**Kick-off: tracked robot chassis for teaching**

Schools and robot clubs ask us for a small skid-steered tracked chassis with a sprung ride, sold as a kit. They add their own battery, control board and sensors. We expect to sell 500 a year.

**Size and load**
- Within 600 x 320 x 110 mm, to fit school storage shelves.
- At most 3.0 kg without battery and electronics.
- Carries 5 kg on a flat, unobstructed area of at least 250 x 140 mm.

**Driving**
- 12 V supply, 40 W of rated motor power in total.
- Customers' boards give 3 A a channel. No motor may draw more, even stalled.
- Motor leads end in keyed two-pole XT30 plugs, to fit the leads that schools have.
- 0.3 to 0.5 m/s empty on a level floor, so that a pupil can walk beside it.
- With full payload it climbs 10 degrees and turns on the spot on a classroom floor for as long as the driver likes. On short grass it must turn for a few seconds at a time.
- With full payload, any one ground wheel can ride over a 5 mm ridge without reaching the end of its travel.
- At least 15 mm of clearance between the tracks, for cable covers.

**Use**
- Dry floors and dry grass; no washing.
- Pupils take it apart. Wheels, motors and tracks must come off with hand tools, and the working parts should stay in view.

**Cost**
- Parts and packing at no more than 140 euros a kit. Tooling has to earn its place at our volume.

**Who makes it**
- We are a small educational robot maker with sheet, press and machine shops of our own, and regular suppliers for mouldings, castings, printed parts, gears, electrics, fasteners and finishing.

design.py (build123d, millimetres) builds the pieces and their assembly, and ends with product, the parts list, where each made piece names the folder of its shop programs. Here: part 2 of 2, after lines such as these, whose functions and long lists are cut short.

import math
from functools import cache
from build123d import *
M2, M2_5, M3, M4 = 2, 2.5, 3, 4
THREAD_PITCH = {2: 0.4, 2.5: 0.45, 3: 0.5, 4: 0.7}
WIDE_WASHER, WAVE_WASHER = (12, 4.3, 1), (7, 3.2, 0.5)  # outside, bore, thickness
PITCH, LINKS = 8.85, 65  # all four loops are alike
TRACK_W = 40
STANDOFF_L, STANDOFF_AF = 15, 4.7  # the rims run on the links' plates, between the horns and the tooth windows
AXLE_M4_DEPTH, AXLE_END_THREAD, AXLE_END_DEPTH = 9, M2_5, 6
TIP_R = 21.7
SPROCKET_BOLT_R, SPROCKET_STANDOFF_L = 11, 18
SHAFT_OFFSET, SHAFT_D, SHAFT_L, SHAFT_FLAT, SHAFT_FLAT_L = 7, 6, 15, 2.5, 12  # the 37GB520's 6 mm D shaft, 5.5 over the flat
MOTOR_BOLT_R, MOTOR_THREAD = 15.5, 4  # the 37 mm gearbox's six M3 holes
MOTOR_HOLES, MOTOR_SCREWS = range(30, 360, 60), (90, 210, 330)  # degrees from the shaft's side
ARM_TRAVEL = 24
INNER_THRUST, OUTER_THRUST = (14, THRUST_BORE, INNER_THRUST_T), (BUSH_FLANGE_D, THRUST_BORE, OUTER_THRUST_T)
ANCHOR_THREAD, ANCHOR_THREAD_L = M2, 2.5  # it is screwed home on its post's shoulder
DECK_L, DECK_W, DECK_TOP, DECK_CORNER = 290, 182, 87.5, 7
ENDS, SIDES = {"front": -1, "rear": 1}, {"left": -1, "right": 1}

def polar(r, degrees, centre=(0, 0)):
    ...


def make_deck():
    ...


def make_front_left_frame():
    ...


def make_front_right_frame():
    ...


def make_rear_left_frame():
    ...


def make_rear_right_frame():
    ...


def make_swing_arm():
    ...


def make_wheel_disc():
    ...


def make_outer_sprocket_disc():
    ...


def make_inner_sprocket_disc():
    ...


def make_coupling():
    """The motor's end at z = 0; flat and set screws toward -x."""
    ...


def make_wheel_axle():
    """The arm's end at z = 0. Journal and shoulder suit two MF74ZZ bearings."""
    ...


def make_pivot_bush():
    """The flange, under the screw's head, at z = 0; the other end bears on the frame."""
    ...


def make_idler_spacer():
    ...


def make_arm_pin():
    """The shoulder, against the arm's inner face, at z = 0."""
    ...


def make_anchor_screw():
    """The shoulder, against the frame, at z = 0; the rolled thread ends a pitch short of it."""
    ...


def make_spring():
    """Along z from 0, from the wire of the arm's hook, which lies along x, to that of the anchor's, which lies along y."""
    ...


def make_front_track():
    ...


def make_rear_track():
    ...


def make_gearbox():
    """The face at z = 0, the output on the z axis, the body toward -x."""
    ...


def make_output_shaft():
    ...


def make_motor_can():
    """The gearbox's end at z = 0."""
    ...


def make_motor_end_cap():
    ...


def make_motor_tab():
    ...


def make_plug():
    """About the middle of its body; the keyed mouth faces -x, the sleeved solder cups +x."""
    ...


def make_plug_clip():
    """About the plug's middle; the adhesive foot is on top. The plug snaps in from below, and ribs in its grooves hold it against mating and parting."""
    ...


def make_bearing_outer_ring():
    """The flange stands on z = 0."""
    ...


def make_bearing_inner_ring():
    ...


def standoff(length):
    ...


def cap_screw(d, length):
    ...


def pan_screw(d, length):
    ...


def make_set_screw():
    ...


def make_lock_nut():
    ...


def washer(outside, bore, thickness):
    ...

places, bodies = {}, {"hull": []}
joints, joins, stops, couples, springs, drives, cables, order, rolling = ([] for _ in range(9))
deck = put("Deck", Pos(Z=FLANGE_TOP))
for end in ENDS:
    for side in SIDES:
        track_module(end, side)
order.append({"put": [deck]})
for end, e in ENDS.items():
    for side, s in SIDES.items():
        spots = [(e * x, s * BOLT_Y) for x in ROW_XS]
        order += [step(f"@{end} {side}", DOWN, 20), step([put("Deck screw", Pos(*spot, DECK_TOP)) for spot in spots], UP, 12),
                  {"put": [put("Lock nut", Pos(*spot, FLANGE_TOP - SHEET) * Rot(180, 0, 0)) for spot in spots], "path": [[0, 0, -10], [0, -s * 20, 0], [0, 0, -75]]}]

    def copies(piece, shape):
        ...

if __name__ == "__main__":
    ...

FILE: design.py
    assembly = Compound(children=[
        *copies("Deck", make_deck()),  # Deck
        *copies("Front left frame", make_front_left_frame()),  # Front left frame
        *copies("Front right frame", make_front_right_frame()),  # Front right frame
        *copies("Rear left frame", make_rear_left_frame()),  # Rear left frame
        *copies("Rear right frame", make_rear_right_frame()),  # Rear right frame
        *copies("Deck screw", cap_screw(M4, 10)),  # Deck screw
        *copies("Swing arm", make_swing_arm()),  # Swing arm
        *copies("Pivot bush", make_pivot_bush()),  # Pivot bush
        *copies("Inner thrust washer", washer(*INNER_THRUST)),  # Inner thrust washer
        *copies("Outer thrust washer", washer(*OUTER_THRUST)),  # Outer thrust washer
        *copies("Idler spacer", make_idler_spacer()),  # Idler spacer
        *copies("Wide washer", washer(*WIDE_WASHER)),  # Wide washer
        *copies("Pivot screw", cap_screw(M4, 14)),  # Pivot screw
        *copies("Lock nut", make_lock_nut()),  # Lock nut
        *copies("Spring", make_spring()),  # Spring
        *copies("Arm pin", make_arm_pin()),  # Arm pin
        *copies("Anchor screw", make_anchor_screw()),  # Anchor screw
        *copies("Wheel disc", make_wheel_disc()),  # Wheel disc
        *copies("Standoff", standoff(STANDOFF_L)),  # Standoff
        *copies("Sprocket standoff", standoff(SPROCKET_STANDOFF_L)),  # Sprocket standoff
        *copies("Disc screw", cap_screw(M3, 8)),  # Disc screw
        *copies("Bearing outer ring", make_bearing_outer_ring()),  # Bearing outer ring
        *copies("Bearing inner ring", make_bearing_inner_ring()),  # Bearing inner ring
        *copies("Wheel axle", make_wheel_axle()),  # Wheel axle
        *copies("Axle end screw", pan_screw(AXLE_END_THREAD, 5)),  # Axle end screw
        *copies("M4 screw", cap_screw(M4, 8)),  # M4 screw
        *copies("Gearbox", make_gearbox()),  # Gearbox
        *copies("Output shaft", make_output_shaft()),  # Output shaft
        *copies("Motor can", make_motor_can()),  # Motor can
        *copies("Motor end cap", make_motor_end_cap()),  # Motor end cap
        *copies("Motor tab", make_motor_tab()),  # Motor tab
        *copies("Plug", make_plug()),  # Plug
        *copies("Plug clip", make_plug_clip()),  # Plug clip
        *copies("Wave washer", washer(*WAVE_WASHER)),  # Wave washer
        *copies("Motor screw", pan_screw(M3, 5)),  # Motor screw
        *copies("Coupling", make_coupling()),  # Coupling
        *copies("Set screw", make_set_screw()),  # Set screw
        *copies("Inner sprocket disc", make_inner_sprocket_disc()),  # Inner sprocket disc
        *copies("Outer sprocket disc", make_outer_sprocket_disc()),  # Outer sprocket disc
        *copies("Front track", make_front_track()),  # Front track
        *copies("Rear track", make_rear_track()),  # Rear track
    ])

    def thread(d, pitch, start, finish, male=False):
        return {"male": male, "d": d, "pitch": pitch, "from": list(start), "to": list(finish)}

    def made(name, material, finish, **more):
        return {name: {"folder": name.lower().replace(" ", "_"), "material": material, "finish": finish, **more}}

    def run(distance, lifted, seconds):
        """Drives to that distance; every other arm, from the first or the second, lifts as a bump would lift it."""
        move = {"roll": distance}
        for end in ENDS:
            for side in SIDES:
                move.update({f"{end} {side} arm {k + 1}": ARM_TRAVEL * (k % 2 == lifted) for k in range(4)})
                move.update({f"{end} {side} wheel {k}": round(math.degrees(distance / TIP_R)) for k in (2, 3)})
        return {"move": move, "seconds": seconds}

    ALLOY, HARD_ALLOY, GOLD = "aluminium 5052-H32", "aluminium 6061-T6", "#e0a818 anodised aluminium"
    GEARMOTOR = "DC gear motor 37GB520, 12 V 10 W 200 rpm, 6 mm D shaft"
    BEARING = "flanged ball bearing MF74ZZ 4x7x2.5"
    product = {
        "name": "Four-track robot chassis with sprung road wheels",
        "yearly": 500,
        "pieces": {
            **made("Deck", ALLOY, GOLD),
            **made("Front left frame", ALLOY, GOLD),
            **made("Front right frame", ALLOY, GOLD),
            **made("Rear left frame", ALLOY, GOLD),
            **made("Rear right frame", ALLOY, GOLD),
            **made("Swing arm", HARD_ALLOY, GOLD),
            **made("Wheel disc", ALLOY, GOLD),
            **made("Inner sprocket disc", ALLOY, GOLD),
            **made("Outer sprocket disc", ALLOY, GOLD),
            **made("Coupling", HARD_ALLOY, "aluminium"),
            **made("Idler spacer", HARD_ALLOY, "aluminium"),
            **made("Wheel axle", "stainless steel 303", "stainless steel"),
            **made("Pivot bush", "brass C360", "brass"),
            **made("Arm pin", "stainless steel 304", "stainless steel"),
            **made("Anchor screw", "stainless steel 304", "stainless steel",
                   threads=[thread(ANCHOR_THREAD, THREAD_PITCH[ANCHOR_THREAD], (0, 0, 0), (0, 0, -ANCHOR_THREAD_L), male=True)]),
            **made("Spring", "spring steel", "blackened steel"),
            **{f"{end.capitalize()} track": {"bought": f"plastic track chain with steel pins, {TRACK_W} wide, pitch {PITCH}, {LINKS} links", "finish": "black plastic",
                                             "material": "acetal (POM)", "grams": round(1.7 * LINKS)} for end in ENDS},
            # Screws that have no lock nut or wave washer go in with medium thread locker, which "joins" leaves out
            "Deck screw": {"bought": "ISO4762 M4x10", "finish": "stainless steel"},
            **{name: {"bought": f"PTFE thrust washer {bore} x {outside} x {thickness}", "finish": "white plastic", "material": "PTFE"}
               for name, (outside, bore, thickness) in (("Inner thrust washer", INNER_THRUST), ("Outer thrust washer", OUTER_THRUST))},
            "Wide washer": {"bought": "large washer ISO 7093, 4.3 x 12 x 1", "finish": "stainless steel", "material": "stainless steel 304"},
            "Wave washer": {"bought": "DIN137 M3", "finish": "stainless steel"},
            "Pivot screw": {"bought": "ISO4762 M4x14", "finish": "stainless steel"},
            "Lock nut": {"bought": "ISO10511 M4", "finish": "stainless steel"},
            "Disc screw": {"bought": "ISO4762 M3x8", "finish": "stainless steel"},
            "Axle end screw": {"bought": "ISO7045 M2.5x5", "finish": "stainless steel"},
            "M4 screw": {"bought": "ISO4762 M4x8", "finish": "stainless steel"},
            "Motor screw": {"bought": "ISO7045 M3x5", "finish": "stainless steel"},
            "Set screw": {"bought": "ISO4026 M3x4", "finish": "blackened steel"},
            **{name: {"bought": f"brass hexagon spacer M3 x {length}, female both ends", "finish": "brass", "material": "brass C360", "grams": grams,
                      "threads": [thread(M3, 0.5, (0, 0, 0), (0, 0, length))]}
               for name, length, grams in (("Standoff", STANDOFF_L, 1.6), ("Sprocket standoff", SPROCKET_STANDOFF_L, 1.9))},
            "Bearing outer ring": {"bought": BEARING, "finish": "steel", "material": "bearing steel 100Cr6", "grams": 0.3},
            "Bearing inner ring": {"bought": BEARING, "finish": "steel", "material": "bearing steel 100Cr6", "grams": 0.1},
            "Gearbox": {"bought": GEARMOTOR, "finish": "zinc steel", "material": "steel", "grams": 92,
                        "threads": [thread(M3, 0.5, (*p, 0), (*p, -MOTOR_THREAD)) for p in (polar(MOTOR_BOLT_R, a, (-SHAFT_OFFSET, 0)) for a in MOTOR_HOLES)]},
            "Output shaft": {"bought": GEARMOTOR, "finish": "steel", "material": "steel", "grams": 4},
            "Motor can": {"bought": GEARMOTOR, "finish": "#c4bd62 zinc steel", "material": "steel", "grams": 76},
            "Motor end cap": {"bought": GEARMOTOR, "finish": "zinc steel", "material": "steel", "grams": 8},
            "Motor tab": {"bought": GEARMOTOR, "finish": "brass", "material": "brass C260"},
            "Plug": {"bought": "XT30U-M keyed 2-pole plug, 15 A", "finish": "yellow plastic", "material": "PA6", "grams": 1},
            "Plug clip": {"bought": "self-adhesive nylon snap-in holder for an XT30 plug", "finish": "black plastic", "material": "PA6"},
        },
        "bodies": bodies,
        "joins": joins,
        "joints": joints,
        "stops": stops,
        "couples": couples,
        "springs": springs,
        "drives": drives,
        "order": order,
        "rolls": {"along": [1, 0, 0], "wheels": rolling},
        # Supply: 12 V, 11 A peak, from the buyer's battery, 10 A slow fuse, stop switch and H-bridges; the kit has none of these.
        # Each motor (0.9 A rated, 2.7 A stalled): a red and a black lead of 0.5 mm2, soldered to its tabs and to its own 15 A plug under the deck.
        # Each is fed through a T 1 A fuse of its own at its H-bridge, which carries 1.5 A for an hour and opens within 10 s of a stall.
        # There are no brakes, encoders or sensors.
        "cables": cables,
        "tools": [{"on": deck, "at": [0, 0, DECK_TOP], "payload_kg": 5}],
        "carries": [{"on": [deck], "newtons": 49}],
        "spec": {"size": [540, 280, 90], "grams": 2600, "volts": 12, "watts": 40},
        "show": [run(-300, None, 2), run(-350, 0, 0.6), run(-400, 1, 0.6), run(-450, None, 0.6), run(0, None, 2.4)],
    }
